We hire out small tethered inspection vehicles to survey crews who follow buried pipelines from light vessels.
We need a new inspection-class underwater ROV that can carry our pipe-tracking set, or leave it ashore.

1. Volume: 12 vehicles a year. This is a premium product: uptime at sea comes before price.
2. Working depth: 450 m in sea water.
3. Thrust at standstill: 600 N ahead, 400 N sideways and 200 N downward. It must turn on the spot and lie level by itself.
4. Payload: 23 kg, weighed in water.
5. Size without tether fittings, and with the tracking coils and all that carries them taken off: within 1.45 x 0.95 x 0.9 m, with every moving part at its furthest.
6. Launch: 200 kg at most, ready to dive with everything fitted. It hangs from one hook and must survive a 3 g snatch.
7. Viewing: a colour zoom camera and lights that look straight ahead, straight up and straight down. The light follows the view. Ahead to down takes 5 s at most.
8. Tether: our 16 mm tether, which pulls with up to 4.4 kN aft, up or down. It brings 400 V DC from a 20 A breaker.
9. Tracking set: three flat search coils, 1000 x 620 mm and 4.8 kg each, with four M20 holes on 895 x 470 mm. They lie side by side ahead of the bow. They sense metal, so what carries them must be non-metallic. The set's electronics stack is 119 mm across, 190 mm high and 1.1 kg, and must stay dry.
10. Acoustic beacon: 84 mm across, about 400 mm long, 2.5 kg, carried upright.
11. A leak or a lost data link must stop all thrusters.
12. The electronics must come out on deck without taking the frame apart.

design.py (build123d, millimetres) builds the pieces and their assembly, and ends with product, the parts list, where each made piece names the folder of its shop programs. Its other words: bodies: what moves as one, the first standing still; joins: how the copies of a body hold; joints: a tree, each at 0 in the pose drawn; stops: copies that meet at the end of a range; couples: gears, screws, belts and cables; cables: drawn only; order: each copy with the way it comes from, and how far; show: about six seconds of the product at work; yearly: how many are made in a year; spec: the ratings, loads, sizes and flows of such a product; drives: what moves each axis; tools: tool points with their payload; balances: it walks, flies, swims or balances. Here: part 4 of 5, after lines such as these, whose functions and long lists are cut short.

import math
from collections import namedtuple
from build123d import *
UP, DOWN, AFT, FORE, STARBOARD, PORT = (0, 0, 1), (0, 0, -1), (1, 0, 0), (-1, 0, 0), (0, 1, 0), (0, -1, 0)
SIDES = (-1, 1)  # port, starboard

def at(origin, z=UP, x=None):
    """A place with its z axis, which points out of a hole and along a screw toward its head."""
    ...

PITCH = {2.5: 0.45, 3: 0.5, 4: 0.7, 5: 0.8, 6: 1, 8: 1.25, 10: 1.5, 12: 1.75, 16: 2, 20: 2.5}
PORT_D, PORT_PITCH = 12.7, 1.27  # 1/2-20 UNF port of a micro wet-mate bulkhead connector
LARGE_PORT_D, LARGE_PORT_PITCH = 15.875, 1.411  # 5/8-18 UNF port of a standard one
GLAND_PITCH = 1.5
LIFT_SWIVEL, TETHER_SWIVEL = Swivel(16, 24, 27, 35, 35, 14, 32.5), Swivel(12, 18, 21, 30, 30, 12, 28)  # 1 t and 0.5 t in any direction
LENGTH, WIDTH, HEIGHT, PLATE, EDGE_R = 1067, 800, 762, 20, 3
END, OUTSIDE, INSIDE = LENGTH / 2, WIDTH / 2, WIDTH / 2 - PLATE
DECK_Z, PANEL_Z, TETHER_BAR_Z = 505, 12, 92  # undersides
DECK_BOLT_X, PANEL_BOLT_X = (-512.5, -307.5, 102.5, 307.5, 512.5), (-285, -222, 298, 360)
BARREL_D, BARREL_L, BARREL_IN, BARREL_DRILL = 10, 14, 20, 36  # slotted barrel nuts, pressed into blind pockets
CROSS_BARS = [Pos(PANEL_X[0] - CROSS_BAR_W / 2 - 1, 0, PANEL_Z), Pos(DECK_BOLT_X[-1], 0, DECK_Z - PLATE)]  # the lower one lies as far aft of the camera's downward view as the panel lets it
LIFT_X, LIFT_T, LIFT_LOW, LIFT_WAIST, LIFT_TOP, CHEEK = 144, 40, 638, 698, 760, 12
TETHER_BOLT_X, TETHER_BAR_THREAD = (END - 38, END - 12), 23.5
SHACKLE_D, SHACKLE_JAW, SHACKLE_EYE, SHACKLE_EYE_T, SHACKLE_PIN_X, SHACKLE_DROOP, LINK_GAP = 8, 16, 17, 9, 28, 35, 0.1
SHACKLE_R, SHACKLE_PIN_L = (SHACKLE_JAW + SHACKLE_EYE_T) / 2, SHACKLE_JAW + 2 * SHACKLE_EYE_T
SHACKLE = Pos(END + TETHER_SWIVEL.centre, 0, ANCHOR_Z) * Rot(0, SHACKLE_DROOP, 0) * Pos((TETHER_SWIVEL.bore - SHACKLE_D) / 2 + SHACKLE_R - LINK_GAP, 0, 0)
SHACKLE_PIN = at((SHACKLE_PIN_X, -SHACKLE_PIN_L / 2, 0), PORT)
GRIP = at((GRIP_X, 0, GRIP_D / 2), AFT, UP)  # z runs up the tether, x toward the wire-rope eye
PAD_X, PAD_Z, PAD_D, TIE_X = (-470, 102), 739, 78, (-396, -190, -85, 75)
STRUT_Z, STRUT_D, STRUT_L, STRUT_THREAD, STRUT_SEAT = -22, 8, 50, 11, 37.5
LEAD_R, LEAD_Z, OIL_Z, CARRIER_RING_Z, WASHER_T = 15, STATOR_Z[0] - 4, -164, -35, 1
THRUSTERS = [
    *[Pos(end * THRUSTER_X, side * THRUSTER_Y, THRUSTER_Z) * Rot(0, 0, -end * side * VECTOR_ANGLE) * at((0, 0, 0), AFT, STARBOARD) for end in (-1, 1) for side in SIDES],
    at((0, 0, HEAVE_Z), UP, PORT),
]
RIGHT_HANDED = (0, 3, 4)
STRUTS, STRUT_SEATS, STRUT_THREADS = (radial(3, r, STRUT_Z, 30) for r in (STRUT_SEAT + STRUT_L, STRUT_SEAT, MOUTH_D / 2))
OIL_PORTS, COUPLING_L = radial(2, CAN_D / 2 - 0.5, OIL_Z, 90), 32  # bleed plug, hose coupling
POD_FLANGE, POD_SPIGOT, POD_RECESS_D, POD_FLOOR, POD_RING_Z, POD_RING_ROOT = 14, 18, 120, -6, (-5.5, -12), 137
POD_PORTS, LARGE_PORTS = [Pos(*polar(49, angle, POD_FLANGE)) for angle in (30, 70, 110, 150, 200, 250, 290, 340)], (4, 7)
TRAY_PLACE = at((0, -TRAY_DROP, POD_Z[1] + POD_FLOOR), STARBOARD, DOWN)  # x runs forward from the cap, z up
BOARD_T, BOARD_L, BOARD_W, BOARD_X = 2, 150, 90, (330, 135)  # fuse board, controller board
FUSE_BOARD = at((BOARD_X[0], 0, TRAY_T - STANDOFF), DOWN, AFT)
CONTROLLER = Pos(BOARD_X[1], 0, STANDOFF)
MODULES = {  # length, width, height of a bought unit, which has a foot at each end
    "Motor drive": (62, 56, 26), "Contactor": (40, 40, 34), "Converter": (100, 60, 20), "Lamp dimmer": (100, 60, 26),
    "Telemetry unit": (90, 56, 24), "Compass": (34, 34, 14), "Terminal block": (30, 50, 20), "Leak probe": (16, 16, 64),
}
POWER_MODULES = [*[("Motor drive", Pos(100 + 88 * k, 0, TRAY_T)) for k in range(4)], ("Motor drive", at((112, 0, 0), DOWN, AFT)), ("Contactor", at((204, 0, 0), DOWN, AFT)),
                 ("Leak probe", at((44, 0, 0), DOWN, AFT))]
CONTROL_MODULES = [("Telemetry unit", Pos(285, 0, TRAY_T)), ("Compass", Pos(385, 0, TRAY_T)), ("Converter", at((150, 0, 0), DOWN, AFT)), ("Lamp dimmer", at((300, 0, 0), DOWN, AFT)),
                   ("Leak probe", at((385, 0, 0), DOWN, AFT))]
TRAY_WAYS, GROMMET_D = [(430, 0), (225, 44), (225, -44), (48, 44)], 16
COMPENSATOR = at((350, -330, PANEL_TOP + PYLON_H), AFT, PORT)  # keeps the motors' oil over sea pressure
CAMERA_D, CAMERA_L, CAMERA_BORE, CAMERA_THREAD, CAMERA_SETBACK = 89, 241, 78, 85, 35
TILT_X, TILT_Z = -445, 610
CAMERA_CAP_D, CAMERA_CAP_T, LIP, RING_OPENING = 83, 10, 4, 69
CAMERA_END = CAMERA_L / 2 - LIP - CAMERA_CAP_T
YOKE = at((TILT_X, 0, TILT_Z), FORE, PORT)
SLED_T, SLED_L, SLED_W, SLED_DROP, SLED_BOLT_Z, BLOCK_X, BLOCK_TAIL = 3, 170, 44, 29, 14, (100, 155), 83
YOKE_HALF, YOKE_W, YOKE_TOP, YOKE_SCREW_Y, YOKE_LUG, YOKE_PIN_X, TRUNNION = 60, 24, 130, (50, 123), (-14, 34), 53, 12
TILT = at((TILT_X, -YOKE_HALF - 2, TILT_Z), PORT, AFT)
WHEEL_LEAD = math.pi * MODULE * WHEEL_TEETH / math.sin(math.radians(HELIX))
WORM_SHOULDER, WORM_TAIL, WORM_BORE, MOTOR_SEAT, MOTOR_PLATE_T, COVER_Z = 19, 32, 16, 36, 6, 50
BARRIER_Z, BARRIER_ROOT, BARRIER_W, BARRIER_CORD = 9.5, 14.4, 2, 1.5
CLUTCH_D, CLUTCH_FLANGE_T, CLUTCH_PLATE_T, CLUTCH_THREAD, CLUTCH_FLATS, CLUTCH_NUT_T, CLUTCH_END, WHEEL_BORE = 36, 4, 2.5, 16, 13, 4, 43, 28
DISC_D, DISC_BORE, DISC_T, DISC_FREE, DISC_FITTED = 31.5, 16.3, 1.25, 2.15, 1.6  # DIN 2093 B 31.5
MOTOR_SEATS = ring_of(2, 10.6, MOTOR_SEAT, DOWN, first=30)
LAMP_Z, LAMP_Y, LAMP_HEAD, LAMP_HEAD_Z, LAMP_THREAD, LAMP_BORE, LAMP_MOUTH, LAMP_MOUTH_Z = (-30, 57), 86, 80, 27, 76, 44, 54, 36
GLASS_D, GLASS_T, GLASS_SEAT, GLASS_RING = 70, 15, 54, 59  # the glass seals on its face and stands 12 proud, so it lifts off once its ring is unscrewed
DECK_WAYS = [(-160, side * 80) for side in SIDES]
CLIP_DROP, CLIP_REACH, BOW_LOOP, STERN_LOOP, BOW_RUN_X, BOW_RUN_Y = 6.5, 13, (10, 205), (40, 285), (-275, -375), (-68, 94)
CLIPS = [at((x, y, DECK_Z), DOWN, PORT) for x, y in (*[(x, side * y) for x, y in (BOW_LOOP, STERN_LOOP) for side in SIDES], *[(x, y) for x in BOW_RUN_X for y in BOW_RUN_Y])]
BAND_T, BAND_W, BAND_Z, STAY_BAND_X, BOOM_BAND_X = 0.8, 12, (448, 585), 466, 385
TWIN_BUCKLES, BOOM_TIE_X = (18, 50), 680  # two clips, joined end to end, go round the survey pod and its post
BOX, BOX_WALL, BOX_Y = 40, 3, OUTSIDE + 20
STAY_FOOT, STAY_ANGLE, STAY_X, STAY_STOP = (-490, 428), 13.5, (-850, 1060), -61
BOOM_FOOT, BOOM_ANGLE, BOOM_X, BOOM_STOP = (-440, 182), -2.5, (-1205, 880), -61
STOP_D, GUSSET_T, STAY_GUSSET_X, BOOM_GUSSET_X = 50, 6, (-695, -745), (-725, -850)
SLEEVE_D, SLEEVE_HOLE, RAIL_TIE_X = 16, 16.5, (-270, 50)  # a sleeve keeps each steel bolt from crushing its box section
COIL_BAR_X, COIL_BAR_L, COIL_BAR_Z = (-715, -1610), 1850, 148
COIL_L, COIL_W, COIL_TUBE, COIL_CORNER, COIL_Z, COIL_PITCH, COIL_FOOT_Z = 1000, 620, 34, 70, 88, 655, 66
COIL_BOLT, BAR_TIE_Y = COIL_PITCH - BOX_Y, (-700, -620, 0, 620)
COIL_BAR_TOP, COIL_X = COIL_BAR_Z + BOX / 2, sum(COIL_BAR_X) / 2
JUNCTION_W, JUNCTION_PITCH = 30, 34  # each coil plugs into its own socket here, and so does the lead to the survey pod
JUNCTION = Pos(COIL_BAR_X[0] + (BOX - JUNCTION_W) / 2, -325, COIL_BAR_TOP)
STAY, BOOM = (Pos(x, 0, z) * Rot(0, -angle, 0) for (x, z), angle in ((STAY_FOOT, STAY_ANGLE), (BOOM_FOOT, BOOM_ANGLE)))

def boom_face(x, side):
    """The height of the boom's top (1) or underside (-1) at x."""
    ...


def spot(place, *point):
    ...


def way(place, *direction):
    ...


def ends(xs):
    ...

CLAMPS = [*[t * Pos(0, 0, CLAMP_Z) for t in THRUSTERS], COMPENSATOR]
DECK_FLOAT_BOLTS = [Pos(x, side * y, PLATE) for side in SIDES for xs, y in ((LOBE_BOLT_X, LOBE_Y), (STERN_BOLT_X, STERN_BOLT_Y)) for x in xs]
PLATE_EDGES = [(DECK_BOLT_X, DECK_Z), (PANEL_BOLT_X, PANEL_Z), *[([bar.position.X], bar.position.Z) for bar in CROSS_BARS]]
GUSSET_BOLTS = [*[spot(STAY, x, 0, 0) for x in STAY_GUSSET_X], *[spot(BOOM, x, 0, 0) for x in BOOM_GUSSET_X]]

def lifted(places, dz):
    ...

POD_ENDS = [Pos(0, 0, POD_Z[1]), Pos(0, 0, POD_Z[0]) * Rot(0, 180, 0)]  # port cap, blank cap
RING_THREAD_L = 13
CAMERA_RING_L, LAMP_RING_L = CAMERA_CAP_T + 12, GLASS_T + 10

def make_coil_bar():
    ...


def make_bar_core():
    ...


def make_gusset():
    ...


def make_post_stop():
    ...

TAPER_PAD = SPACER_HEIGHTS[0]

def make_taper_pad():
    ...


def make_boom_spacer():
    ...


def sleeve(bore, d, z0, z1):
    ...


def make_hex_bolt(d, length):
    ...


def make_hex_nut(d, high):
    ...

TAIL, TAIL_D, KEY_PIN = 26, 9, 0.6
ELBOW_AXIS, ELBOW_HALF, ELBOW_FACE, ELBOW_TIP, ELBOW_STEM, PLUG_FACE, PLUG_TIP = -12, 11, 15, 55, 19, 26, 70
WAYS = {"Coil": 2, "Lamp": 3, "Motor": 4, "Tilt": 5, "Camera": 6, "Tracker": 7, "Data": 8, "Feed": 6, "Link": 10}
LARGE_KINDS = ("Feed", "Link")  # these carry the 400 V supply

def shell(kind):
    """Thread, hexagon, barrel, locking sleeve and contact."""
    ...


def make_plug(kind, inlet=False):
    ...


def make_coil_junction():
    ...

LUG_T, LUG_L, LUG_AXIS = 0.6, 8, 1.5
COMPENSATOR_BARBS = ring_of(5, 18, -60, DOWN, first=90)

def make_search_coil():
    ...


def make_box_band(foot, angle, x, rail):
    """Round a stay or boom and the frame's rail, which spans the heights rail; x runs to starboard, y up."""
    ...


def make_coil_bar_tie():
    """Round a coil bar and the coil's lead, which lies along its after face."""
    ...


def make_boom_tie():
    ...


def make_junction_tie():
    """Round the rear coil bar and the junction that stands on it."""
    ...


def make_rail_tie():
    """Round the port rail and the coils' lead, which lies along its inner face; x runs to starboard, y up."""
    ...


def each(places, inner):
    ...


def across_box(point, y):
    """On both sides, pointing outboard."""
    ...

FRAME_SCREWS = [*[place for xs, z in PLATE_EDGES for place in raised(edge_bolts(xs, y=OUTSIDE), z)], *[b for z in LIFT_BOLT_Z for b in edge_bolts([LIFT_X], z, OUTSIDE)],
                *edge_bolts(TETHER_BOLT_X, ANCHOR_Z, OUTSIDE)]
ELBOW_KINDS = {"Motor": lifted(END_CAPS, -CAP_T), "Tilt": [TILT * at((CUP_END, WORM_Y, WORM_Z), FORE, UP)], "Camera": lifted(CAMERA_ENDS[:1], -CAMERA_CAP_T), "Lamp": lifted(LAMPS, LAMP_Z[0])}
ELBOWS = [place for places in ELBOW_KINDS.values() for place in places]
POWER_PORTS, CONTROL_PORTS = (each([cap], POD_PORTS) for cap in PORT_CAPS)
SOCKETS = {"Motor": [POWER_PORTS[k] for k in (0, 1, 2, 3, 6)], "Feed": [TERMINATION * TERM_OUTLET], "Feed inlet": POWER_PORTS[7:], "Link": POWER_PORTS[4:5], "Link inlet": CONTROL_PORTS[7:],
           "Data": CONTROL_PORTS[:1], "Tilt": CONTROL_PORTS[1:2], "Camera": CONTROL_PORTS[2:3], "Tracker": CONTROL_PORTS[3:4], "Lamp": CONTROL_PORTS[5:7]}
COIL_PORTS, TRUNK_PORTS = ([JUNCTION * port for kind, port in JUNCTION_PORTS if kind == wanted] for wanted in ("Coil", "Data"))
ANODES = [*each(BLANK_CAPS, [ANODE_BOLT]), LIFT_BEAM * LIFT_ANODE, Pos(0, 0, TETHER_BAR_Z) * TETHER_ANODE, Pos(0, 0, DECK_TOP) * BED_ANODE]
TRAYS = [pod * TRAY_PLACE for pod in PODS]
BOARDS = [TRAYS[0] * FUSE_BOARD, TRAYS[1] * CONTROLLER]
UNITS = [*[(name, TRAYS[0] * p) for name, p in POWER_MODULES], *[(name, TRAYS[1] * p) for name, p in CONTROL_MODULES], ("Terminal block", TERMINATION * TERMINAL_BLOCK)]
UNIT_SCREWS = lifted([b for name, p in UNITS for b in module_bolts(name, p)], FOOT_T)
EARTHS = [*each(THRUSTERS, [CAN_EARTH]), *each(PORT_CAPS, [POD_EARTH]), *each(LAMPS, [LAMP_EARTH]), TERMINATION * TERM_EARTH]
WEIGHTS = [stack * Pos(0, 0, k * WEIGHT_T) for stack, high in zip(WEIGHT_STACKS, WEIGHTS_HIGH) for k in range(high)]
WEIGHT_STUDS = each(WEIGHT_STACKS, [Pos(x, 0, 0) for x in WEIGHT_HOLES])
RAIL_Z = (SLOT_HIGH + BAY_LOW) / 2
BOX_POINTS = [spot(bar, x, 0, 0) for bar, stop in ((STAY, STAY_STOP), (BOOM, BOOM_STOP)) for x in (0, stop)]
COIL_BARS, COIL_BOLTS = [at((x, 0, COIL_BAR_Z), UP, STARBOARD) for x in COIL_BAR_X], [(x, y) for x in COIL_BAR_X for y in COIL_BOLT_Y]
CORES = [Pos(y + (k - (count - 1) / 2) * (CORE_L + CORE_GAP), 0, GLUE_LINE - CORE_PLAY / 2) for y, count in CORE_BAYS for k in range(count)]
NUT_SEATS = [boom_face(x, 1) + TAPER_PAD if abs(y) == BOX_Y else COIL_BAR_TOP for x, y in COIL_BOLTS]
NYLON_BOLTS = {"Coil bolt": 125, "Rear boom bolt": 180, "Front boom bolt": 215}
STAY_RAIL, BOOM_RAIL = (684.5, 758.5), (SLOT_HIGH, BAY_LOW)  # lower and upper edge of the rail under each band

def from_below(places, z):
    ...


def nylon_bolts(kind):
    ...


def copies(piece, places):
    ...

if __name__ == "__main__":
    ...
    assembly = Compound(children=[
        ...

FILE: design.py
        *copies(make_gusset(), [at((0, y, 0), PORT, AFT) for y in (GUSSET_T - OUTSIDE, OUTSIDE)]),  # Gusset
        *copies(make_post_stop(), [p for point in BOX_POINTS[1::2] for p in across_box(point, INSIDE)]),  # Post stop
        *copies(sleeve(10.5, SLEEVE_D, 0, BOX), [p for point in BOX_POINTS + GUSSET_BOLTS for p in across_box(point, OUTSIDE)]),  # Crush sleeve
        *copies(make_hex_bolt(10, 75), [p for point in BOX_POINTS for p in across_box(point, OUTSIDE + BOX)]),  # Boom bolt
        *copies(make_hex_bolt(10, 60), [p for point in GUSSET_BOLTS for p in across_box(point, OUTSIDE + BOX)]),  # Gusset bolt
        *copies(make_hex_nut(10, 10), [*[p * Rot(180, 0, 0) for point in BOX_POINTS for p in across_box(point, INSIDE)],
                                       *[p * Rot(180, 0, 0) for point in GUSSET_BOLTS for p in across_box(point, OUTSIDE - GUSSET_T)],
                                       *from_below(DECK_FLOAT_BOLTS, DECK_Z)]),  # Flange nut
        *copies(make_box_band(STAY_FOOT, STAY_ANGLE, STAY_BAND_X, STAY_RAIL), [at((STAY_BAND_X, 0, 0), (-side, 0, 0), (0, -side, 0)) for side in SIDES]),  # Stay band
        *copies(make_box_band(BOOM_FOOT, BOOM_ANGLE, BOOM_BAND_X, BOOM_RAIL), [at((BOOM_BAND_X, 0, 0), (-side, 0, 0), (0, -side, 0)) for side in SIDES]),  # Boom band
        Pos(0, -BOX_Y, 0) * BOOM * at((BOOM_TIE_X, 0, 0), AFT, STARBOARD) * make_boom_tie(),  # Boom tie-1
        *copies(make_coil_bar(), COIL_BARS),  # Coil bar
        *copies(make_bar_core(), each(COIL_BARS, CORES)),  # Bar core
        *copies(make_coil_bar_tie(), [at((COIL_BAR_X[0], y, COIL_BAR_Z), PORT, AFT) for y in BAR_TIE_Y]),  # Coil bar tie
        JUNCTION * make_coil_junction(),  # Coil junction-1
        *copies(make_junction_tie(), [at((COIL_BAR_X[0], JUNCTION.position.Y + side * JUNCTION_PITCH, COIL_BAR_Z), PORT, AFT) for side in SIDES]),  # Junction tie
        *copies(make_plug("Coil"), COIL_PORTS),  # Coil plug
        *copies(make_rail_tie(), [at((x, -INSIDE - PLATE / 2, RAIL_Z), AFT, STARBOARD) for x in RAIL_TIE_X]),  # Rail tie
        *copies(make_taper_pad(), [*[Pos(COIL_BAR_X[0], side * BOX_Y, COIL_BAR_TOP) for side in SIDES],
                                   *[at((x, side * BOX_Y, boom_face(x, 1) + TAPER_PAD), DOWN, FORE) for x in COIL_BAR_X for side in SIDES]]),  # Taper pad
        *copies(make_boom_spacer(), [Pos(COIL_BAR_X[1], side * BOX_Y, COIL_BAR_TOP) for side in SIDES]),  # Boom spacer
        *copies(make_search_coil(), [Pos(COIL_X, k * COIL_PITCH, COIL_Z) for k in (-1, 0, 1)]),  # Search coil
        *copies(make_hex_bolt(20, NYLON_BOLTS["Coil bolt"]), nylon_bolts("Coil bolt")),  # Coil bolt
        *copies(make_hex_bolt(20, NYLON_BOLTS["Rear boom bolt"]), nylon_bolts("Rear boom bolt")),  # Rear boom bolt
        *copies(make_hex_bolt(20, NYLON_BOLTS["Front boom bolt"]), nylon_bolts("Front boom bolt")),  # Front boom bolt
        *copies(make_hex_nut(20, 18), [Pos(x, y, z) for (x, y), z in zip(COIL_BOLTS, NUT_SEATS)]),  # Coil nut
    ])


# ================================================================ product
BLACK, ANODISED, RUBBER, STEEL, GRP, NYLON = "#25292e plastic", "#1d2024 hard anodised aluminium", "black rubber", "stainless steel", "#2f353c plastic", "#f3ecd6 plastic"
ALUMINIUM, SHEET, STAINLESS, ACETAL = "aluminium 6061-T6", "aluminium 5052-H32", "stainless steel 316", "acetal (POM)"
LAMINATE = "phenolic laminate"
FOAM = "foam"  # syntactic buoyancy foam for 50 bar, 0.35 kg/l


def made(material, finish, *names, **more):
    return {name: {"folder": name.lower().replace(" ", "_"), "material": material, "finish": finish, **more} for name in names}


def bought(name, what, finish=STEEL, material=STAINLESS, **more):
    return {name: {"bought": what, "finish": finish, "material": material, **more}}


def thread(male, d, start, end, pitch=None):
    ends = [(0, 0, z) if isinstance(z, (int, float)) else z for z in (start, end)]
    return {"male": male, "d": d, "pitch": pitch or PITCH[d], "from": ends[0], "to": ends[1]}


def screw(name, what, d, length, finish=STEEL, material=STAINLESS):
    return bought(name, f"{what} M{d}x{length}", finish, material, threads=[thread(True, d, 0, -length)])


def bearing(name, size):
    return {f"{name} {ring}": {"bought": f"BEARING {size}", "material": "stainless steel 420"} for ring in ("inner", "outer")}


def unit(name, what, grams, finish="#3c4f68 paint"):
    return bought(name, what, finish, ALUMINIUM, grams=grams)


def tapped_in(places, d, depth):
    return [thread(False, d, p.position, spot(p, 0, 0, -depth)) for p in places]


def port_thread(d):
    return [thread(True, d, 0, -12, PORT_PITCH if d == PORT_D else LARGE_PORT_PITCH)]


def rating(kind):
    return f"{WAYS[kind]} ways, keyed, " + ("600 V 10 A a contact" if WAYS[kind] <= 4 or kind in LARGE_KINDS else "300 V 5 A")


def connector_pair(name):
    kind, inlet = name.split()[0], name.endswith("inlet")
    size, grams = ("standard", 70) if kind in LARGE_KINDS else ("micro", 25)
    return {**bought(f"{name} socket", f"{size} wet-mate bulkhead connector, {'male' if inlet else 'female'}, {rating(kind)}, {SHELL}", "#56585a plastic", ALUMINIUM, grams=grams, threads=port_thread(shell(kind)[0])),
            **bought(f"{name} plug", f"moulded {size} wet-mate plug with locking sleeve, {'female' if inlet else 'male'}, {rating(kind)}", RUBBER, "PA6", grams=grams)}


def elbow_pair(kind):
    return {**bought(f"{kind} elbow", f"right-angle wet-mate bulkhead connector, male, {rating(kind)}, {SHELL}", "#8b8e91 plastic", ALUMINIUM, grams=30,
                     threads=[thread(True, PORT_D, 1, ELBOW_STEM, PORT_PITCH)]),
            **bought(f"{kind} elbow plug", f"moulded low-profile wet-mate plug, female, {rating(kind)}", RUBBER, "PA6", grams=20)}


# Against corrosion: no brass is wet, the connectors' shells are of the housings' own alloy, and steel screws go in with sealing compound.
# The earth cores join every live housing to the pods' anodes; lift beam, tether bar and camera bed have their own.
SHELL = "hard-anodised aluminium shell with face seal"
PIECES = {
    **made("PP", BLACK, "Side frame", "Deck", "Bottom panel", "Cross bar", "Cradle", "Pod strap", "Survey saddle", "Beacon saddle"),
    **made(FOAM, "#d3f53a paint", "Bow float", "Stern float"),
    **made(FOAM, "#3a3f45 plastic", "Bar core"),
    **made("foam", "#f2dc2c plastic", "Rail padding"),
    **made("HDPE", "#1f2226 plastic", "Nozzle"),
    **made("PA12", "#33363a plastic", "Propeller right", "Propeller left"),
    **made(ALUMINIUM, ANODISED, "Tether bar", "Tether cheek", "Lift cheek", "Motor can", "Seal carrier", "End cap", "Clamp saddle", "Clamp strap", "Pod tube", "Port cap", "Blank cap",
           "Camera bed", "Camera cap", "Camera clamp", "Camera strap", "Tilt case", "Tilt cover", "Motor cup", "Termination lid"),
    **made(ALUMINIUM, "#2c3540 hard anodised aluminium", "Pylon", "Heave pylon", "Survey cap"),
    **made(ALUMINIUM, "#55595c hard anodised aluminium", "Termination can", "Tow arm"),
    **made(ALUMINIUM, "aluminium", "Lift beam", "Motor plate"),
    **made(ALUMINIUM, "#f1f0e8 powder paint", "Survey housing"),
    **made(ALUMINIUM, ANODISED, "Camera tube", threads=[thread(True, CAMERA_THREAD, side * (CAMERA_END - 10), side * CAMERA_END, 1) for side in SIDES]),
    **made(ALUMINIUM, ANODISED, "Camera ring", threads=[thread(False, CAMERA_THREAD, -CAMERA_RING_L, RING_THREAD_L - CAMERA_RING_L, 1)]),
    **made(ALUMINIUM, ANODISED, "Lamp body", threads=[thread(True, LAMP_THREAD, LAMP_Z[1] - 10, LAMP_Z[1] - 3, 1)]),
    **made(ALUMINIUM, ANODISED, "Lamp ring", threads=[thread(False, LAMP_THREAD, -LAMP_RING_L, RING_THREAD_L - LAMP_RING_L, 1)]),
    **made(SHEET, "aluminium", "Power tray", "Control tray", "Camera sled"),
    **made(STAINLESS, STEEL, "Thruster shaft", "Tilt shaft", "Worm"),
    **made("phosphor bronze", "bronze", "Worm wheel"),
    **made("acrylic", "clear", "Camera port"),
    **made("FR4", "green plastic", "Fuse board", "Controller board"),
    **made(ACETAL, BLACK, "Taper pad", "Boom spacer"),
    **made(ACETAL, NYLON, "Post stop"),
    **made(LAMINATE, GRP, "Stay", "Boom", "Coil bar", "Gusset"),
    **made(STAINLESS, STEEL, "Drive sleeve", "Clutch plate"),
    **made(ACETAL, BLACK, "Lens support"),
    **made(FOAM, "#3a3f45 plastic", "Inner float"),

    # Steel screws that have no lock nut carry a nylon locking patch, or go in with thread-locking compound.
    **screw("Frame screw", "flanged button head screw A4", 6, 50), **screw("Mount screw", "flanged button head screw A4", 6, 35), **screw("Cheek screw", "flanged button head screw A4", 6, 30),
    **screw("Pylon screw", "flanged button head screw A4", 8, 30), **screw("Weight bolt", "fully threaded hexagon flange bolt A4", 6, 110),
    **screw("Anchor screw", "flanged button head screw A4", 8, 35), **screw("Termination screw", "flanged button head screw A4", 6, 30),
    # the serrations under these heads cut through the anodising, and earth each cap and tube to its neighbour
    **screw("Cap screw", "serrated button head screw A4", 4, 16), **screw("Pod screw", "serrated socket cap screw A4", 4, 35), **screw("Lid screw", "serrated socket cap screw A4", 4, 25),
    **screw("Cradle bolt", "hexagon flange bolt A4", 8, 50), **screw("Boom bolt", "hexagon flange bolt A4", 10, 75), **screw("Gusset bolt", "hexagon flange bolt A4", 10, 60),
    **{k: v for name, length in NYLON_BOLTS.items() for k, v in screw(name, "nylon hexagon bolt", 20, length, NYLON, "PA6").items()},
    **bought("Flange nut", "flange lock nut A4 M10", threads=[thread(False, 10, 0, 10)]), **bought("Weight nut", "flange lock nut A4 M6", threads=[thread(False, 6, 0, 6)]),
    **bought("Connector nut", "thin nut 1/2-20, 17 across flats", threads=[thread(False, PORT_D, 0, 5, PORT_PITCH)]),
    **bought("Hollow dowel", "hollow dowel A4, 8 x 6.2 x 22"), **bought("Stay plug", "ribbed plug for square tube 40 x 3", "#3d444c plastic", "HDPE"),
    **bought("Wave washer", "bearing preload wave washer for 608, 17 x 21.6, 40 N", material="stainless spring steel 301", flexible=True),  # its waves are left out
    **bought("Shaft circlip", "stainless circlip for shafts DIN 471, 12 x 1", material="stainless spring steel 301", flexible=True),
    **bought("Bore circlip", "stainless circlip for bores DIN 472, 28 x 1.2", material="stainless spring steel 301", flexible=True),
    **bought("Spring pin", "slotted spring pin ISO 8752 A4, 3 x 20"),
    **bought("Coil nut", "nylon hexagon nut M20", NYLON, "PA6", threads=[thread(False, 20, 0, 18)]),
    **bought("Barrel nut", "slotted barrel nut A4 M6, 10 x 14", threads=[thread(False, 6, (0, -BARREL_D / 2, 0), (0, BARREL_D / 2, 0))]),
    **bought("Eye bolt", "swivel lifting eye A4 M16, 1 t in any direction", threads=[thread(True, LIFT_SWIVEL.thread, 0, -LIFT_SWIVEL.length)]),
    **bought("Tether swivel", "swivel lifting eye A4 M12, 0.5 t in any direction", threads=[thread(True, TETHER_SWIVEL.thread, 0, -TETHER_SWIVEL.length)]),
    **bought("Shackle", "forged D shackle A4, 8 mm, 0.6 t", threads=tapped_in([SHACKLE_PIN * Pos(0, 0, SHACKLE_EYE_T - SHACKLE_PIN_L)], SHACKLE_D, SHACKLE_EYE_T)),
    **bought("Shackle pin", "screw pin of the 8 mm D shackle, A4", threads=[thread(True, SHACKLE_D, SHACKLE_EYE_T + 2 - SHACKLE_PIN_L, -SHACKLE_PIN_L)]),
    **bought("Clutch nut", "thin nut A4 M16 x 1, 22 across flats", threads=[thread(False, CLUTCH_THREAD, 0, CLUTCH_NUT_T, 1)]),
    **bought("Disc spring", f"disc spring DIN 2093 B {DISC_D}, free height {DISC_FREE}, 1500 N at {DISC_FITTED}", material="stainless spring steel 301"),
    **bought("Nozzle strut", "shoulder screw ISO 7379 A4, 8 x 50, M6", "blackened steel", threads=[thread(True, 6, -STRUT_L, -STRUT_L - STRUT_THREAD)]),
    **bought("Float washer", "wide washer ISO 7093 A4, 10.5 x 30"), **bought("Propeller washer", "wide washer ISO 7093 A4, 6.4 x 18"),
    **bought("Sealing washer", "bonded seal M5, 9 x 1"), **bought("Earth lug", "crimp ring terminal M3", "brass", "brass C260"),
    **bought("Crush sleeve", "glass-filled spacer 10.5 x 16 x 40", GRP, "PA6-GF30"), **bought("Cable clip", "nylon P-clip for 10 mm", "black plastic", "PA6"),
    **bought("Wedge lock", "five-segment wedge lock 360 long, M4, with tube shoe", "aluminium", ALUMINIUM), **bought("Wire sleeve", "silicone cable bush 2.2 x 3.5", "white rubber", "silicone"),
    **{k: v for name, size in {
        "Tow screw": "ISO4762 M8x35", "Float bolt": "ISO4762 M10x160", "Bed screw": "ISO4762 M8x55", "Oil plug": "ISO4762 M5x8", "Strap screw": "ISO4762 M5x25",
        "Saddle screw": "ISO4762 M6x20", "Stop screw": "ISO4762 M6x10", "Tray screw": "ISO4762 M4x10", "Unit screw": "ISO7380 M3x6", "Sled screw": "ISO4762 M3x8",
        "Motor screw": "ISO4762 M2.5x6", "Plate screw": "ISO4762 M2.5x10", "Holder screw": "ISO4762 M3x30", "Post screw": "ISO4762 M6x25", "Earth screw": "ISO7380 M3x6",
        "Drive pin": "ISO2338 3x20", "Stack dowel": "ISO2338 4x12", "Clip screw": "ISO7380 M5x16", "Block screw": "ISO7380 M3x8", "Propeller nut": "ISO7040 M6", "Standoff": "STANDOFF M3x10",
    }.items() for k, v in bought(name, size).items()},
    **{k: v for bore in (33, 41, 45, 67, 73, 75, 117, 137) for k, v in bought(f"O-ring {bore}", f"ORING {bore}x{3 if bore == POD_RING_ROOT else 2}", RUBBER, "rubber NBR").items()},
    **bought("Lamp O-ring", f"ORING {GLASS_RING}x2", "#b5482f rubber", "silicone"),  # the sea cools the lamps; the controller zeroes the depth on deck, and lights them only under 0.3 m of water
    **bought("Plug strap", "locking strap for low-profile wet-mate plug", RUBBER, "rubber CR"), **bought("Stack pad", "self-adhesive rubber ring 98 x 117 x 4, 40 Shore", RUBBER, "rubber EPDM"),
    **bought("Band liner", "self-adhesive rubber strip 24 x 1.5, 345 long", RUBBER, "rubber EPDM"), **bought("Top liner", "self-adhesive rubber strip 24 x 1.5, 445 long", RUBBER, "rubber EPDM"),
    **bought("Grommet", "rubber grommet 10 x 16 x 4", RUBBER, "rubber EPDM"),
    **bearing("Front bearing", "6001"), **bearing("Rear bearing", "608"), **bearing("Tilt bearing", "6801"), **bearing("Cover bearing", "6000"), **bearing("Worm bearing", "688"),

    **bought("Stator", "frameless brushless motor 400 V 1100 W, 70 x 80", "copper", "electrical steel M270-35A", grams=1150),
    **bought("Magnet rotor", "frameless brushless motor 400 V 1100 W, 70 x 80", grams=600),
    **bought("Seal head", "mechanical shaft seal 10 mm, carbon on ceramic", RUBBER, grams=14), **bought("Seal seat", "mechanical shaft seal 10 mm, carbon on ceramic", "white plastic", grams=6),
    **bought("Tilt seal", "spring-energised PTFE rotary shaft seal in a stainless case, 12 x 22 x 5, 100 bar", "white plastic", "PTFE", grams=6),
    **bought("Barrier O-ring", f"ORING {TRUNNION}x{BARRIER_CORD}", RUBBER, "rubber NBR"),
    **bought("Hose barb", "self-sealing quick coupling M5, with barb for 4 mm hose", threads=[thread(True, 5, 0, -6)]),
    **{k: v for kind in ELBOW_KINDS for k, v in elbow_pair(kind).items()}, **{k: v for name in SOCKETS for k, v in connector_pair(name).items()},
    **bought("Coil plug", f"moulded micro wet-mate plug with locking sleeve, male, {rating('Coil')}", RUBBER, "PA6", grams=25),
    **bought("Coil junction", "moulded four-socket wet-mate junction, 8 ways to 3 x 2 ways, 60 bar", "#7d8287 plastic", "PA6", grams=210),
    **bought("Inner plug", "keyed crimp plug, 600 V 10 A", "white plastic", "PA6", grams=2),  # its leads have 100 of slack, so that it goes on before the cap goes home
    **bought("Vent plug", "vent plug 1/2-20 with face seal, hard-anodised aluminium", "#56585a plastic", ALUMINIUM, threads=port_thread(PORT_D)),
    **bought("Depth sensor", "pressure sensor 60 bar 0.25%, 24 V, 0 to 5 V out", grams=90, threads=port_thread(LARGE_PORT_D)),
    **bought("Tether inlet", "potted tether penetrator with bend restrictor, 16 mm", "#3a3c3e plastic", grams=140, threads=[thread(True, 20, 0, -14, GLAND_PITCH)]),
    **bought("Tether grip", "potted stainless tether grip 16 mm with a 5 mm wire-rope eye, 4.4 kN working load, jacketed", "#3a3c3e plastic", grams=340),
    **bought("Bend restrictor", "polyurethane bend restrictor for 16 mm, 200 long, least radius 160", "#e6c619 plastic", "TPU"),
    **bought("Data gland", "potted cable gland M16, 60 bar", "#3a3c3e plastic", grams=30, threads=[thread(True, 16, 0, -8, GLAND_PITCH)]),
    **bought("Survey gland", "potted cable gland M12, 60 bar", "#3a3c3e plastic", grams=18, threads=[thread(True, 12, 0, -8, GLAND_PITCH)]),
    **bought("Compensator", "spring-loaded oil compensator 0.3 l, 0.5 bar, five outlets", "#3d4044 plastic", ACETAL, grams=950),
    **bought("Anode", "zinc anode 40 x 12", "zinc steel", "zinc"),
    **bought("Trim weight", "lead trim weight 2 kg", "#4a4d52 paint", "zinc", grams=2000),
    **unit("Motor drive", "sensorless brushless drive 400 V 6 A peak, RS485, loss 30 W through its base", 160), **unit("Contactor", "DC contactor 450 V 20 A, coil 24 V 2 W", 120, "black plastic"),

    **unit("Converter", "isolated DC converter 400 V to 24 V 150 W", 220, "aluminium"), **unit("Lamp dimmer", "two-channel lamp dimmer 400 V to 120 V 500 W", 300, "aluminium"),
    **unit("Telemetry unit", "video and data multiplexer 24 V 5 W", 140), **unit("Compass", "solid-state compass with rate gyro 5 V 0.3 W", 30, "#b03028 paint"),
    **bought("Leak probe", "water leak probe, two electrodes", "white plastic", "PA6", grams=15),
    **bought("Can probe", "water leak probe, two electrodes on a rod, M3", "white plastic", "PA6", grams=6, threads=[thread(True, 3, 0, -5)]),
    **bought("Terminal block", "terminal block, 12 ways, 600 V 20 A", "#d8d2b8 plastic", "PA6", grams=45),
    **bought("Camera block", "colour zoom camera block 18:1, 24 V 4 W", "#303234 paint", ALUMINIUM, grams=230, threads=tapped_in([at((x, 0, 0), DOWN) for x in BLOCK_X], 3, 6)),
    **bought("Gearmotor", "DC gear motor 24 V 5 W, 150 rpm, 0.15 N m, 0.3 peak", grams=95, threads=tapped_in(lifted(MOTOR_SEATS, -MOTOR_PLATE_T), 2.5, 5)),
    **bought("Gearmotor shaft", "DC gear motor 24 V 5 W, 150 rpm, 0.15 N m, 0.3 peak", grams=3),
    **bought("Potentiometer", "hollow-shaft potentiometer 10 k", "#2a4f9a plastic", "PA6", grams=8), **bought("Potentiometer rotor", "hollow-shaft potentiometer 10 k", "white plastic", "PA6", grams=1),
    **bought("Lamp bulb", "quartz-halogen reflector lamp ENH, MR16 GY5.3, 120 V 250 W", "chrome", "glass", grams=25), **bought("Lamp glass", "toughened borosilicate sight glass 70 x 15", "clear", "glass"),
    **bought("Lamp holder", "ceramic lamp holder GY5.3 with spring grip, on two feet, 250 V 10 A", "white paint", "glass", grams=14),
    **unit("Tracker electronics", "pipe-tracker electronics stack 24 V 40 W", 1100),
    **bought("Search coil", "pipe-tracker search coil 1000 x 620", "#2b2e31 plastic", "PA6", grams=4800),
    **bought("Beacon body", "acoustic beacon with its own cells", "#f2cf1d paint", ALUMINIUM, grams=2000, threads=[thread(False, 60, z, z + 12, 2) for z in (24, 333)]),
    **bought("Beacon head", "acoustic beacon with its own cells", "#b9bec2 paint", ALUMINIUM, grams=300, threads=[thread(True, 60, 335, 345, 2)]),
    **bought("Beacon base", "acoustic beacon with its own cells", "#2b2e31 paint", ALUMINIUM, grams=200, threads=[thread(True, 60, 24, 34, 2)]),
    **{k: v for name in ("Survey band low", "Survey band high", "Survey band top", "Beacon band low", "Beacon band high", "Stay band", "Boom band")
       for k, v in bought(name, "worm-drive band clip 12 x 0.8, A4", flexible=True).items()},
    **bought("Padding tie", "cable tie 300 x 5", "black plastic", "PA6"), **bought("Coil bar tie", "cable tie 200 x 5", "white plastic", "PA6", flexible=True),
    **bought("Boom tie", "cable tie 200 x 5", "black plastic", "PA6", flexible=True), **bought("Rail tie", "cable tie 200 x 5", "black plastic", "PA6", flexible=True), **bought("Junction tie", "cable tie 300 x 5", "black plastic", "PA6", flexible=True),
}


def named(name, *numbers):
    return [f"{name}-{n}" for n in numbers]


def run(name, first, count):
    return named(name, *range(first, first + count))


def propeller(k):
    hand = [n for n in range(5) if (n in RIGHT_HANDED) == (k in RIGHT_HANDED)]
    return f"Propeller {'right' if k in RIGHT_HANDED else 'left'}-{hand.index(k) + 1}"


def cores_of(bar):
    return run("Bar core", (bar - 1) * len(CORES) + 1, len(CORES))


PROPELLERS = ("bow port propeller", "bow starboard propeller", "stern port propeller", "stern starboard propeller", "heave propeller")
ROTOR_PARTS = ("Thruster shaft", "Magnet rotor", "Front bearing inner", "Shaft circlip", "Rear bearing inner", "Seal head", "Drive pin", "Drive sleeve", "Propeller washer", "Propeller nut")
BODIES = {
    "frame": ["Side frame-1"],
    **{name: [*[f"{part}-{k + 1}" for part in ROTOR_PARTS], propeller(k)] for k, name in enumerate(PROPELLERS)},
    "camera": ["Camera tube-1", "Camera cap-1", "Camera port-1", *run("O-ring 75", 1, 3), *run("Camera ring", 1, 2), "Camera sled-1", *run("Sled screw", 1, 2), "Camera block-1",
               *run("Block screw", 1, 2), "Lens support-1", "O-ring 41-2", "Camera elbow-1", "Camera elbow plug-1", *run("Connector nut", 7, 3), *run("Plug strap", 7, 3),
               *[copy for part in ("body", "ring", "glass", "O-ring", "holder", "bulb", "elbow", "elbow plug") for copy in run(f"Lamp {part}", 1, 2)], *run("Holder screw", 1, 4),
               *run("Earth lug", 8, 2), *run("Earth screw", 8, 2), "Camera clamp-1", "Camera strap-1", *run("Strap screw", 25, 4), "Spring pin-1", "Tilt shaft-1",
               "Worm wheel-1", "Clutch plate-1", "Disc spring-1", "Clutch nut-1", "Tilt bearing inner-1", "Cover bearing inner-1", "Potentiometer rotor-1"],
    "worm": ["Worm-1", *run("Worm bearing inner", 1, 2), "Gearmotor shaft-1"],
}
ELBOW_NAMES, ELBOW_PLUGS = ([copy for kind, places in ELBOW_KINDS.items() for copy in run(f"{kind} {part}", 1, len(places))] for part in ("elbow", "elbow plug"))
JUNCTION_PLUGS, LINERS = [*run("Coil plug", 1, 3), "Data plug-2"], [*run("Band liner", 1, 2), "Top liner-1"]
PLATES = ("Deck-1", "Bottom panel-1", "Cross bar-1", "Cross bar-2")


def plate_inserts(plate):
    """Its barrel nuts, its port dowels and its starboard dowels."""
    k = PLATES.index(plate)
    nuts, dowels = ([len(pick(xs)) for xs, _ in PLATE_EDGES] for pick in (list, ends))
    first = 2 * sum(dowels[:k]) + 1
    return run("Barrel nut", 2 * sum(nuts[:k]) + 1, 2 * nuts[k]), run("Hollow dowel", first, dowels[k]), run("Hollow dowel", first + dowels[k], dowels[k])


JOINS = [
    *[[f"{a}-{n}", f"{b}-{n}", how] for n in range(1, 6) for a, b, how in (
        ("Stator", "Motor can", "glue"), ("Magnet rotor", "Thruster shaft", "glue"), ("Front bearing inner", "Thruster shaft", "press"), ("Rear bearing inner", "Thruster shaft", "press"),
        ("Shaft circlip", "Thruster shaft", "snap"), ("Bore circlip", "Seal carrier", "snap"),
        ("Seal head", "Thruster shaft", "press"), ("Seal seat", "Seal carrier", "press"), ("Drive pin", "Thruster shaft", "press"), ("Inner plug", "Motor elbow", "press"))],
    # plugs are pushed on by hand, and held by a strap, a locking sleeve or their contacts' grip
    *[[plug, elbow, "press"] for plug, elbow in zip(ELBOW_PLUGS, ELBOW_NAMES)], *[[f"Plug strap-{n}", plug, "tie"] for n, plug in enumerate(ELBOW_PLUGS, 1)],
    *[[f"{name} plug-{n + 1}", f"{name} socket-{n + 1}", "press"] for name, places in SOCKETS.items() for n in range(len(places))],
    *[[plug, "Coil junction-1", "press"] for plug in JUNCTION_PLUGS], ["Inner plug-6", "Tilt elbow-1", "press"], *[[plug, "Tracker electronics-1", "press"] for plug in run("Inner plug", 7, 2)],
    *[[f"Lamp bulb-{n}", f"Lamp holder-{n}", "press"] for n in (1, 2)],
    *[[f"Wedge lock-{n}", f"Pod tube-{(n + 1) // 2}", "clamp"] for n in range(1, 5)],
    *[[part, plate, "press"] for plate in PLATES for parts in plate_inserts(plate) for part in parts], *[[f"Stay plug-{n}", f"Stay-{n}", "press"] for n in (1, 2)],
    *[[core, f"Coil bar-{n}", "glue"] for n in (1, 2) for core in cores_of(n)], *[[f"Drive sleeve-{k + 1}", propeller(k), "glue"] for k in range(5)],
    *[[f"Inner float-{n}", f"Bow float-{n}", "glue"] for n in (1, 2)],
    ["Shackle-1", "Tether swivel-1", "linked"], ["Tether grip-1", "Shackle pin-1", "linked"], ["Bend restrictor-1", "Tether grip-1", "glue"],
    *[[f"Standoff-{n}", "Power tray-1" if n <= 4 else "Control tray-1", "press"] for n in range(1, 9)],
    *[[f"Clamp strap-{n}", held, "clamp"] for n, held in enumerate([*run("Motor can", 1, 5), "Compensator-1"], 1)],
    *[[f"Pod strap-{n}", f"Pod tube-{2 - n % 2}", "clamp"] for n in range(1, 5)],
    *[["Camera strap-1", held, "clamp"] for held in ("Camera tube-1", *run("Lamp body", 1, 2))], ["Spring pin-1", "Camera clamp-1", "press"],
    ["Tilt bearing inner-1", "Tilt shaft-1", "press"], ["Cover bearing outer-1", "Tilt cover-1", "press"], *[[f"Worm bearing inner-{n}", "Worm-1", "press"] for n in (1, 2)],
    ["Stack dowel-1", "Survey housing-1", "press"], ["Stack pad-1", "Tracker electronics-1", "glue"], *[[liner, "Survey housing-1", "glue"] for liner in LINERS],
    ["Tilt seal-1", "Tilt case-1", "press"], ["Potentiometer rotor-1", "Tilt shaft-1", "press"], ["Wire sleeve-1", "Motor plate-1", "press"],
    *[[f"Survey band {level}-1", liner, "clamp"] for level, liner in zip(("low", "high", "top"), LINERS)], *[[f"Survey band {level}-1", "Side frame-1", "clamp"] for level in ("low", "high")],
    *[[f"Beacon band {level}-1", held, "clamp"] for level in ("low", "high") for held in ("Beacon body-1", "Side frame-2")],
    *[[tie, held, "tie"] for tie in run("Junction tie", 1, 2) for held in ("Coil junction-1", "Coil bar-1")],
    *[[f"{bar} band-{n}", f"{held}-{n}", "clamp"] for bar in ("Stay", "Boom") for n in (1, 2) for held in (bar, "Side frame")],
    *[[tie, "Rail padding-1", "tie"] for tie in run("Padding tie", 1, len(TIE_X))], ["Rail padding-1", "Side frame-1", "clamp"],
    *[[tie, "Coil bar-1", "tie"] for tie in run("Coil bar tie", 1, len(BAR_TIE_Y))], *[[tie, "Side frame-1", "tie"] for tie in run("Rail tie", 1, len(RAIL_TIE_X))], ["Boom tie-1", "Boom-1", "tie"],
]


def put(names, direction=UP, travel=60, **more):
    return {"put": [names] if isinstance(names, str) else names, "from": Vector(direction), "travel": travel, **more}


def group(name, first, *steps):
    return {"group": name, "steps": [{"put": [first]}, *steps]}


def round_it(names):
    return {"put": [names] if isinstance(names, str) else names, "in_place": "wound"}


def out_of(name, first, places, travel):
    """One step for each copy, which comes in along its own axis."""
    return [put(f"{name}-{first + k}", way(p, *UP), travel) for k, p in enumerate(places)]


def both_rings(name, n):
    return [f"{name} inner-{n}", f"{name} outer-{n}"]


def earth_steps(k, travel=10):
    return [put(f"Earth {part}-{k + 1}", way(EARTHS[k], *UP), travel) for part in ("lug", "screw")]


def elbow_steps(k, reach):
    """A right-angle connector goes into its cap on the bench, before any wire is on it."""
    return [put(ELBOW_NAMES[k], way(ELBOWS[k], *DOWN), 30), put(f"Connector nut-{k + 1}", way(ELBOWS[k], *UP), reach)]


def plug_steps(k):
    return [put(ELBOW_PLUGS[k], way(ELBOWS[k], *STARBOARD), 25), round_it(f"Plug strap-{k + 1}")]


def insert_steps(plate):
    nuts, *dowels = plate_inserts(plate)
    return [put(nuts, UP, 25), *[put(names, out, 15) for names, out in zip(dowels, (PORT, STARBOARD))]]


def anode_steps(k):
    return [put(f"Anode-{k + 1}", way(ANODES[k], *UP), 10), put(f"Saddle screw-{2 * len(CLAMPS) + k + 1}", way(ANODES[k], *UP), 25)]


def thruster_steps(k):
    n, t = k + 1, THRUSTERS[k]
    out, back = way(t, *UP), way(t, *DOWN)
    return [
        group(f"carrier {n}", f"Seal carrier-{n}", put(f"Seal seat-{n}", back, 45), put(f"O-ring 67-{n}", back, 20)),
        group(f"rotor {n}", f"Thruster shaft-{n}", put(both_rings("Front bearing", n), out, 95), put(f"Shaft circlip-{n}", out, 85), put(f"Seal head-{n}", out, 80), put(f"@carrier {n}", out, 95),
              put(f"Bore circlip-{n}", back, 120), put(f"Magnet rotor-{n}", back, 100), put(both_rings("Rear bearing", n), back, 15)),
        group(f"end cap {n}", f"End cap-{n}", put(f"O-ring 33-{n}", out, 12), *elbow_steps(k, 18), put(f"Inner plug-{n}", out, 10)),
        group(f"propeller {n}", propeller(k), put(f"Drive sleeve-{n}", back, 40)),
        group(f"thruster {n}", f"Motor can-{n}", *earth_steps(k, 30), put(f"Wave washer-{n}", out, 145), put(f"Stator-{n}", out, 135), put(f"@rotor {n}", out, 145),
              put(f"Drive pin-{n}", way(t, *AFT), 25), put(f"@propeller {n}", out, 55), put(f"Propeller washer-{n}", out, 15), put(f"Propeller nut-{n}", out, 15), put(f"Nozzle-{n}", out, 120),
              *out_of("Nozzle strut", 3 * k + 1, each([t], STRUTS), 85), put(f"@end cap {n}", back, 25), put(run("Cap screw", 6 * k + 1, 6), back, 30),
              *out_of("Sealing washer", 2 * k + 1, each([t], OIL_PORTS), 5), put(f"Hose barb-{n}", way(t, *PORT), 12), put(f"Oil plug-{n}", way(t, *STARBOARD), 12), *plug_steps(k)),
    ]


def pylon_group(k, pylon):
    inward = way(CLAMPS[k], *PORT)
    return group(f"pylon {k + 1}", pylon, put(f"Clamp saddle-{k + 1}", inward, 10), put(run("Saddle screw", 2 * k + 1, 2), inward, 30))


def clamp_steps(k, held, **how):
    inward = way(CLAMPS[k], *PORT)
    return [{"put": [held], **how} if how else put(held, inward, 130), put(f"Clamp strap-{k + 1}", inward, 45), put(run("Strap screw", 4 * k + 1, 4), inward, 30)]


def unit_steps(first, count):
    steps = []
    for k in range(first, first + count):
        name, place = UNITS[k]
        steps += [put(f"{name}-{[n for n, _ in UNITS[:k + 1]].count(name)}", way(place, *UP), 40), put(run("Unit screw", 2 * k + 1, 2), way(place, *UP), 40)]
    return steps


def on_cap(k, part):
    """The sockets or plugs of a pod."""
    ports = (POWER_PORTS, CONTROL_PORTS)[k]
    return [f"{name} {part}-{n}" for name, places in SOCKETS.items() for n, place in enumerate(places, 1) if any(place is port for port in ports)]


def pod_steps(k, tray, board, sensor, first_unit, unit_count):
    n, face, ways = k + 1, way(BOARDS[k], *UP), len(TRAY_WAYS)
    return [
        group(f"tray {n}", tray, put(run("Standoff", 4 * k + 1, 4), -face, 15), put(run("Grommet", ways * k + 1, ways), face, 10)),
        group(f"electronics {n}", f"Port cap-{n}", put(run("O-ring 137", 2 * k + 1, 2), FORE, 25), put([*on_cap(k, "socket"), sensor], AFT, 35), *earth_steps(5 + k, 25),
              put(f"@tray {n}", FORE, 35), put(run("Tray screw", 2 * k + 1, 2), FORE, 15), *unit_steps(first_unit, unit_count), put(board, face, 20),
              put(run("Unit screw", len(UNIT_SCREWS) + 4 * k + 1, 4), face, 15)),
        group(f"blank cap {n}", f"Blank cap-{n}", put(run("O-ring 137", 2 * k + 5, 2), AFT, 25), put(f"Vent plug-{n}", FORE, 20), *anode_steps(k)),
        group(f"pod {n}", f"Pod tube-{n}", put(f"@electronics {n}", AFT, 470), put(run("Pod screw", 4 * k + 1, 4), AFT, 40), put(run("Wedge lock", 2 * k + 1, 2), FORE, 425),
              put(f"@blank cap {n}", FORE, 30), put(run("Pod screw", 4 * k + 9, 4), FORE, 40), put(on_cap(k, "plug"), AFT, 35)),
    ]


def lamp_group(n):
    return group(f"lamp {n}", f"Lamp body-{n}", *elbow_steps(6 + n, 85), *earth_steps(6 + n, 85), put(f"Lamp holder-{n}", FORE, 85), put(run("Holder screw", 2 * n - 1, 2), FORE, 85),
                 put(f"Lamp bulb-{n}", FORE, 55), put(f"Lamp O-ring-{n}", FORE, 12), put(f"Lamp glass-{n}", FORE, 20), put(f"Lamp ring-{n}", FORE, 30), *plug_steps(6 + n))


def side_group(side):
    """A side frame with its two cheeks."""
    n, out, inward = (side + 3) // 2, (0, side, 0), (0, -side, 0)
    return group(f"side {n}", f"Side frame-{n}", put([f"Lift cheek-{n}", f"Tether cheek-{n}"], inward, 10), put([*run("Cheek screw", 2 * n - 1, 2), *run("Anchor screw", 4 * n - 3, 4)], out, 40))


def side_screws(side, *xs):
    """The screws that go through one side frame at these x."""
    return put([f"Frame screw-{k + 1}" for k, p in enumerate(FRAME_SCREWS) if p.position.Y * side > 0 and round(p.position.X, 1) in xs], (0, side, 0), 55)


def boom_steps(side):
    n, out, inward = (side + 3) // 2, (0, side, 0), (0, -side, 0)
    return [put(f"Boom-{n}", out), put(f"Stay-{n}", out), put(f"Stay plug-{n}", way(STAY, *AFT), 20), put(named("Crush sleeve", *range(n, 17, 2)), out, 45), put(named("Post stop", n, n + 2), inward, 10), put(f"Gusset-{n}", inward, 10),
            put([*named("Boom bolt", *range(n, 9, 2)), *named("Gusset bolt", *range(n, 9, 2))], out, 80), put(named("Flange nut", *range(n, 17, 2)), inward, 18),
            round_it([f"Stay band-{n}", f"Boom band-{n}"])]


ORDER = [
    *[step for k in range(5) for step in thruster_steps(k)],
    *[pylon_group(k, pylon) for k, pylon in enumerate([*run("Pylon", 1, 4), "Heave pylon-1", "Pylon-5"])],
    *pod_steps(0, "Power tray-1", "Fuse board-1", "Vent plug-3", 0, len(POWER_MODULES)),
    *pod_steps(1, "Control tray-1", "Controller board-1", "Depth sensor-1", len(POWER_MODULES), len(CONTROL_MODULES)),
    lamp_group(1), lamp_group(2),
    group("camera chassis", "Camera cap-1", put("O-ring 75-1", FORE, 12), *elbow_steps(6, 18), put("Camera sled-1", FORE, 15), put(run("Sled screw", 1, 2), FORE, 12),
          put("Camera block-1", UP, 30), put(run("Block screw", 1, 2), DOWN, 10)),
    group("lens support", "Lens support-1", put(["O-ring 75-3", "O-ring 41-2"], AFT, 8)),
    group("camera", "Camera tube-1", put("@lens support", AFT, 195), put("@camera chassis", AFT, 210), put("Camera ring-1", AFT, 60), put("O-ring 75-2", FORE, 12), put("Camera port-1", FORE, 20), put("Camera ring-2", FORE, 30), *plug_steps(6)),
    group("wheel", "Tilt shaft-1", put(both_rings("Tilt bearing", 1), STARBOARD, 40), *[put(f"{part}-1", PORT, 40) for part in ("Worm wheel", "Clutch plate", "Disc spring", "Clutch nut")]),
    group("worm", "Worm-1", put(both_rings("Worm bearing", 1), FORE, 10), put(both_rings("Worm bearing", 2), AFT, 18)),
    group("tilt motor", "Motor plate-1", put(["Gearmotor-1", "Gearmotor shaft-1"], AFT, 20), put(run("Motor screw", 1, 2), FORE, 25), put("Wire sleeve-1", FORE, 40)),
    group("tilt cover", "Tilt cover-1", put("O-ring 45-1", STARBOARD, 12), put(both_rings("Cover bearing", 1), STARBOARD, 12), put(["Potentiometer-1", "Potentiometer rotor-1"], STARBOARD, 10),
          put(run("Plate screw", 3, 2), STARBOARD, 15)),
    group("motor cup", "Motor cup-1", put("O-ring 41-1", FORE, 12), *elbow_steps(5, 90), put("Inner plug-6", FORE, 80)),
    group("tilt unit", "Tilt case-1", put("Barrier O-ring-1", STARBOARD, 15), put("Tilt seal-1", STARBOARD, 10), put(run("Stop screw", 1, 2), STARBOARD, 15), put("@worm", AFT, 80), put("@wheel", PORT, 85, lead=WHEEL_LEAD, at=TILT.position),
          put("@tilt motor", AFT, 45), put(run("Plate screw", 1, 2), AFT, 65), put("@tilt cover", PORT, 25), put(run("Cap screw", 31, 4), PORT, 20), put("@motor cup", AFT, 60),
          put(run("Cap screw", 35, 4), AFT, 120), *plug_steps(5)),
    group("tilting camera", "Camera clamp-1", put("@tilt unit", PORT, 20), put("Spring pin-1", FORE, 30), put(["@camera", "@lamp 1", "@lamp 2"], STARBOARD, 60), put("Camera strap-1", STARBOARD, 60),
          put(run("Strap screw", 25, 4), STARBOARD, 55)),
    group("camera bed", "Camera bed-1", *anode_steps(4), put("@tilting camera", UP, 180), put(run("Mount screw", 1, 3), DOWN, 40)),
    group("termination lid", "Termination lid-1", put("O-ring 73-1", DOWN, 12), *unit_steps(len(UNITS) - 1, 1), put("Can probe-1", DOWN, 30)),
    group("termination", "Termination can-1", *earth_steps(9, 165), put(["Tether inlet-1", "Feed socket-1"], DOWN, 35), put("Feed plug-1", DOWN, 25), put("Data gland-1", AFT, 15),
          put("@termination lid", UP, 160), put(run("Lid screw", 1, 4), UP, 30)),
    group("survey cap", "Survey cap-1", put("O-ring 117-1", DOWN, 12)),
    group("survey pod", "Survey housing-1", put(run("Survey gland", 1, 2), DOWN, 40), put("Stack dowel-1", UP, 215), put("Tracker electronics-1", UP, 215),
          put([*run("Inner plug", 7, 2), "Stack pad-1"], UP, 25), put("@survey cap", UP, 20), put(run("Lid screw", 5, 4), UP, 30), round_it(LINERS), round_it("Survey band top-1")),
    group("lower bay", "Bottom panel-1", *insert_steps("Bottom panel-1"), put(run("Cradle", 1, 2)), put(run("Cradle bolt", 9, 8), DOWN, 55), put(["@pod 1", "@pod 2"], UP, 110),
          put(run("Pod strap", 1, 4), UP, 90), put(run("Cradle bolt", 1, 8), UP, 55), put("@pylon 6"), put(run("Pylon screw", 7, 2), DOWN, 40), *clamp_steps(5, "Compensator-1"),
          put(run("Weight bolt", 1, len(WEIGHT_STUDS)), DOWN, 115), *[put(weight, UP, 95) for weight in run("Trim weight", 1, len(WEIGHTS))],
          put(run("Weight nut", 1, len(WEIGHT_STUDS)), UP, 50)),
    *[group(f"lobe {n}", f"Bow float-{n}", put(f"Inner float-{n}", (0, -side, 0), 10)) for n, side in enumerate(SIDES, 1)],
    group("upper bay", "Deck-1", *insert_steps("Deck-1"), put("@camera bed", UP, 150), put(run("Mount screw", 4, 2), DOWN, 40), put([f"@pylon {n}" for n in range(1, 6)], DOWN),
          put(run("Bed screw", 1, 4), UP, 60), put(run("Pylon screw", 1, 6), UP, 40), put(run("Cable clip", 1, len(CLIPS)), DOWN, 15), put(run("Clip screw", 1, len(CLIPS)), DOWN, 20),
          *clamp_steps(4, "@thruster 5", path=[(-32, 0, 0), (0, 0, 200)]), *[step for k in range(4) for step in clamp_steps(k, f"@thruster {k + 1}")],
          put("@termination", DOWN), put(run("Termination screw", 1, 4), UP, 40),
          put(["@lobe 1", "@lobe 2"], UP, 200), put("Stern float-1", UP, 200), put(run("Float washer", 1, 8), UP, 70), put(run("Float bolt", 1, 8), UP, 220),
          *[{"put": run("Flange nut", 19 + 2 * side, 4), "path": [(0, 0, -22), (0, side * 200, 0)]} for side in SIDES]),
    *[group(f"cross bar {n}", f"Cross bar-{n}", *insert_steps(f"Cross bar-{n}")) for n in (1, 2)],
    group("tether bar", "Tether bar-1", *anode_steps(3), put("Tether swivel-1", AFT, 25), put("Tow arm-1", UP, 10), put(run("Tow screw", 1, 2), UP, 40)),
    group("tether grip", "Tether grip-1", put("Bend restrictor-1", AFT, 25)),
    group("lift beam", "Lift beam-1", *anode_steps(2), put("Eye bolt-1", UP, 30)),
    *[group(f"coil bar {n}", f"Coil bar-{n}", put(cores_of(n), PORT, COIL_BAR_L)) for n in (1, 2)],
    side_group(-1), side_group(1),
    # each plate is hung on its dowels and screwed before the next one comes, but the deck and the aft cross bar are screwed together
    {"put": ["@side 2"]}, put("@lower bay", PORT), side_screws(1, *PANEL_BOLT_X), put("@cross bar 1", PORT), side_screws(1, CROSS_BARS[0].position.X), put("@upper bay", PORT, 20),
    put("@cross bar 2", PORT, 20), side_screws(1, *DECK_BOLT_X), put("@lift beam", UP, 130), side_screws(1, LIFT_X),
    put("@side 1", PORT), side_screws(-1, *PANEL_BOLT_X, CROSS_BARS[0].position.X, *DECK_BOLT_X, LIFT_X), put("@tether bar", AFT), *[side_screws(side, *TETHER_BOLT_X) for side in SIDES],
    {"put": ["Shackle-1"], "turn": {"at": SHACKLE.position, "axis": way(SHACKLE, *UP), "angle": 90}, "path": [way(SHACKLE, -4, 0, 0), (0, -50, 0)]},
    put("@tether grip", AFT, 40), put("Shackle pin-1", PORT, 40),
    put("Rail padding-1", UP, 70), round_it(run("Padding tie", 1, len(TIE_X))),
    put(["Survey saddle-1", "Beacon saddle-1"], AFT), put(run("Post screw", 1, 4), AFT, 50), put("@survey pod", AFT, 90), put(["Beacon body-1", "Beacon head-1", "Beacon base-1"], AFT),
    round_it([f"{what} band {level}-1" for what in ("Survey", "Beacon") for level in ("low", "high")]),
    *boom_steps(-1), *boom_steps(1),
    put([*run("Taper pad", 1, 2), *run("Boom spacer", 1, 2)], DOWN), put(["@coil bar 1", "@coil bar 2"], DOWN), put(run("Search coil", 1, 3), DOWN), put(run("Taper pad", 3, 4)),
    put([*run("Coil bolt", 1, 8), *run("Rear boom bolt", 1, 2), *run("Front boom bolt", 1, 2)], DOWN, 220),
    *[{"put": [f"Coil nut-{n}" for n, (_, y) in enumerate(COIL_BOLTS, 1) if y == side * BOX_Y], "path": [(0, 0, 45), (0, side * 600, 0)]} for side in SIDES],
    put([f"Coil nut-{n}" for n, (_, y) in enumerate(COIL_BOLTS, 1) if abs(y) != BOX_Y], UP, 650),
    put("Coil junction-1", UP, 40), round_it(run("Junction tie", 1, 2)), put(JUNCTION_PLUGS, AFT, 25),
    round_it([*run("Coil bar tie", 1, len(BAR_TIE_Y)), *run("Rail tie", 1, len(RAIL_TIE_X)), "Boom tie-1"]),
]


def lead(d, finish, *corners, place=Pos(), body="frame", bend=8):
    """A cable along straight runs through corners, each rounded to at most bend diameters."""
    p = [spot(place, *c) for c in corners]
    runs = [b - a for a, b in zip(p, p[1:])]
    wanted = [0, *[bend * d * math.tan(math.radians(a.get_angle(b)) / 2) for a, b in zip(runs, runs[1:])], 0]
    share = [min(1, r.length / max(a + b, 1e-6)) for r, a, b in zip(runs, wanted, wanted[1:])]
    cut = [w * min(share[max(k - 1, 0):k + 1]) for k, w in enumerate(wanted)]
    through = []
    for k, r in enumerate(runs):
        for q in (p[k] + r.normalized() * cut[k], p[k + 1] - r.normalized() * cut[k + 1]):
            if not through or (q - through[-1][1]).length > 1:
                through.append([body, q, r.normalized()])
    return {"d": d, "finish": finish, "through": through}


def from_plug(port, aft):
    """Out of a pod's plug, and straight aft to x = aft."""
    tip = spot(port, 0, 0, PLUG_TIP)
    return tip, (aft, tip.Y, tip.Z)


def into_elbow(k, reach):
    return spot(ELBOWS[k], 0, ELBOW_TIP + reach, ELBOW_AXIS), spot(ELBOWS[k], 0, ELBOW_TIP, ELBOW_AXIS)


def service_loop(side, x, y, low, half=90):
    """Spare length, hung as one turn from the clip at (x, y), and on its way up again."""
    corners = ((-half, -12, low), (-half, 0, HUNG), (half, 0, HUNG), (half, 12, low + 14), (14 - half, 24, low + 14), (14 - half, 36, HUNG - 40))
    return [(x + dx, side * (y + dy), z) for dx, dy, z in corners]


def bow_run(y):
    return (BOW_RUN_X[0] + 45, y, HUNG), (BOW_RUN_X[1] - 28, y, HUNG), (-450, math.copysign(70, y), 468)


def earth_wire(k, holder, d, *corners, body="frame"):
    """From an earth lug, through corners in the coordinates of what holds it."""
    return lead(d, "#7fb832 plastic", spot(EARTHS[k], LUG_L, 0, LUG_AXIS), spot(EARTHS[k], LUG_L + 4 * d, 0, LUG_AXIS), *[spot(holder, *c) for c in corners], body=body, bend=4)


def oil_hose(k, barb, *corners):
    start, end = COMPENSATOR * COMPENSATOR_BARBS[barb], THRUSTERS[k] * OIL_PORTS[1]
    return lead(6, "#8d8f8a plastic", spot(start, 0, 0, 10), spot(start, 0, 0, 55), *corners, spot(end, 0, 0, COUPLING_L + 30), spot(end, 0, 0, COUPLING_L + WASHER_T))


def inside_port(k):
    """The end of a port's tail, in the tray's coordinates."""
    return spot(TRAY_PLACE.inverse() * POD_ENDS[0] * POD_PORTS[k], 0, 0, -TAIL)


def wire(tray, finish, *corners, d=3):
    return lead(d, finish, *corners, place=TRAYS[tray], bend=4)


def from_port(tray, k, finish, x, *corners):
    start = inside_port(k)
    return wire(tray, finish, start, (x, start.Y, start.Z), *corners)


HUNG, RAIL_LEAD_Y = DECK_Z - CLIP_DROP, 3.2 - INSIDE  # where leads lie in their clips and ties
LEAD_X = COIL_BAR_X[0] + BOX / 2 + 3.2  # the outer coils' leads lie along the rear coil bar
RED, BLUE, GREY = "red plastic", "#2f7fd0 plastic", "grey plastic"
DRIVE_L, DRIVE_W, DRIVE_H = MODULES["Motor drive"]
DRIVE_X = [place.position.X for _, place in POWER_MODULES]
DRIVE_ROWS = (-32, -16, 0, 16, 32)  # a fuse and a terminal for each drive
FUSE_PADS = {"J1": (-62, 26), "J2": (-62, -20), "J3": (-62, 5), **{f"J{4 + k}": (57, y) for k, y in enumerate(DRIVE_ROWS)}}  # tether, to the control pod, contactor, drives
CONTROLLER_PADS = {"J1": (68, 22), "J2": (21, -36), "J3": (-62, -17), "J4": (-62, 28), "J5": (68, 0), "J6": (10, 36), "J7": (-12, -36), "J8": (-30, -36), "J10": (-46, -36),
                   "J11": (34, 37), "J12": (52, 37)}


def pad(board, pads, name, lift=0):
    return spot(board, *pads[name], BOARD_T + lift)


def fuse_pad(name, lift):
    return pad(FUSE_BOARD, FUSE_PADS, name, lift), pad(FUSE_BOARD, FUSE_PADS, name)


def controller_pad(name, lift):
    return pad(CONTROLLER, CONTROLLER_PADS, name, lift), pad(CONTROLLER, CONTROLLER_PADS, name)


def tilting_lead(k, port, aft, riding, lane, *corners):
    """From a plug that tilts, through the corners riding, to the tilt axis; from there in a free loop to the deck's starboard way, and on to the control pod."""
    x, y = DECK_WAYS[1]
    cable = lead(8, RUBBER, spot(ELBOWS[k], 0, ELBOW_TIP, ELBOW_AXIS), *[spot(YOKE, *c) for c in riding], body="camera")
    cable["through"] += lead(8, RUBBER, (TILT_X + 70, 150, TILT_Z + 10 * lane), (x - 90, 150, TILT_Z + 10 * lane), (x + 9 * lane, y, TILT_Z + 10 * lane), (x + 9 * lane, y, 440), *corners,
                             *from_plug(CONTROL_PORTS[port], aft)[::-1])["through"]
    return cable


def on_grip(*zs):
    return [spot(GRIP, 0, 0, z) for z in zs]


def coil_lead(k, *corners):
    return lead(6, RUBBER, *from_plug(COIL_PORTS[k], -580), *corners, (-580, (k - 1) * COIL_PITCH, COIL_Z), (COIL_X + COIL_L / 2 + 30, (k - 1) * COIL_PITCH, COIL_Z))


CAMERA_PLUG_Z, LAMP_PLUG_Z = ELBOW_AXIS - CAMERA_CAP_T - CAMERA_END - CAMERA_SETBACK, LAMP_Z[0] + ELBOW_AXIS
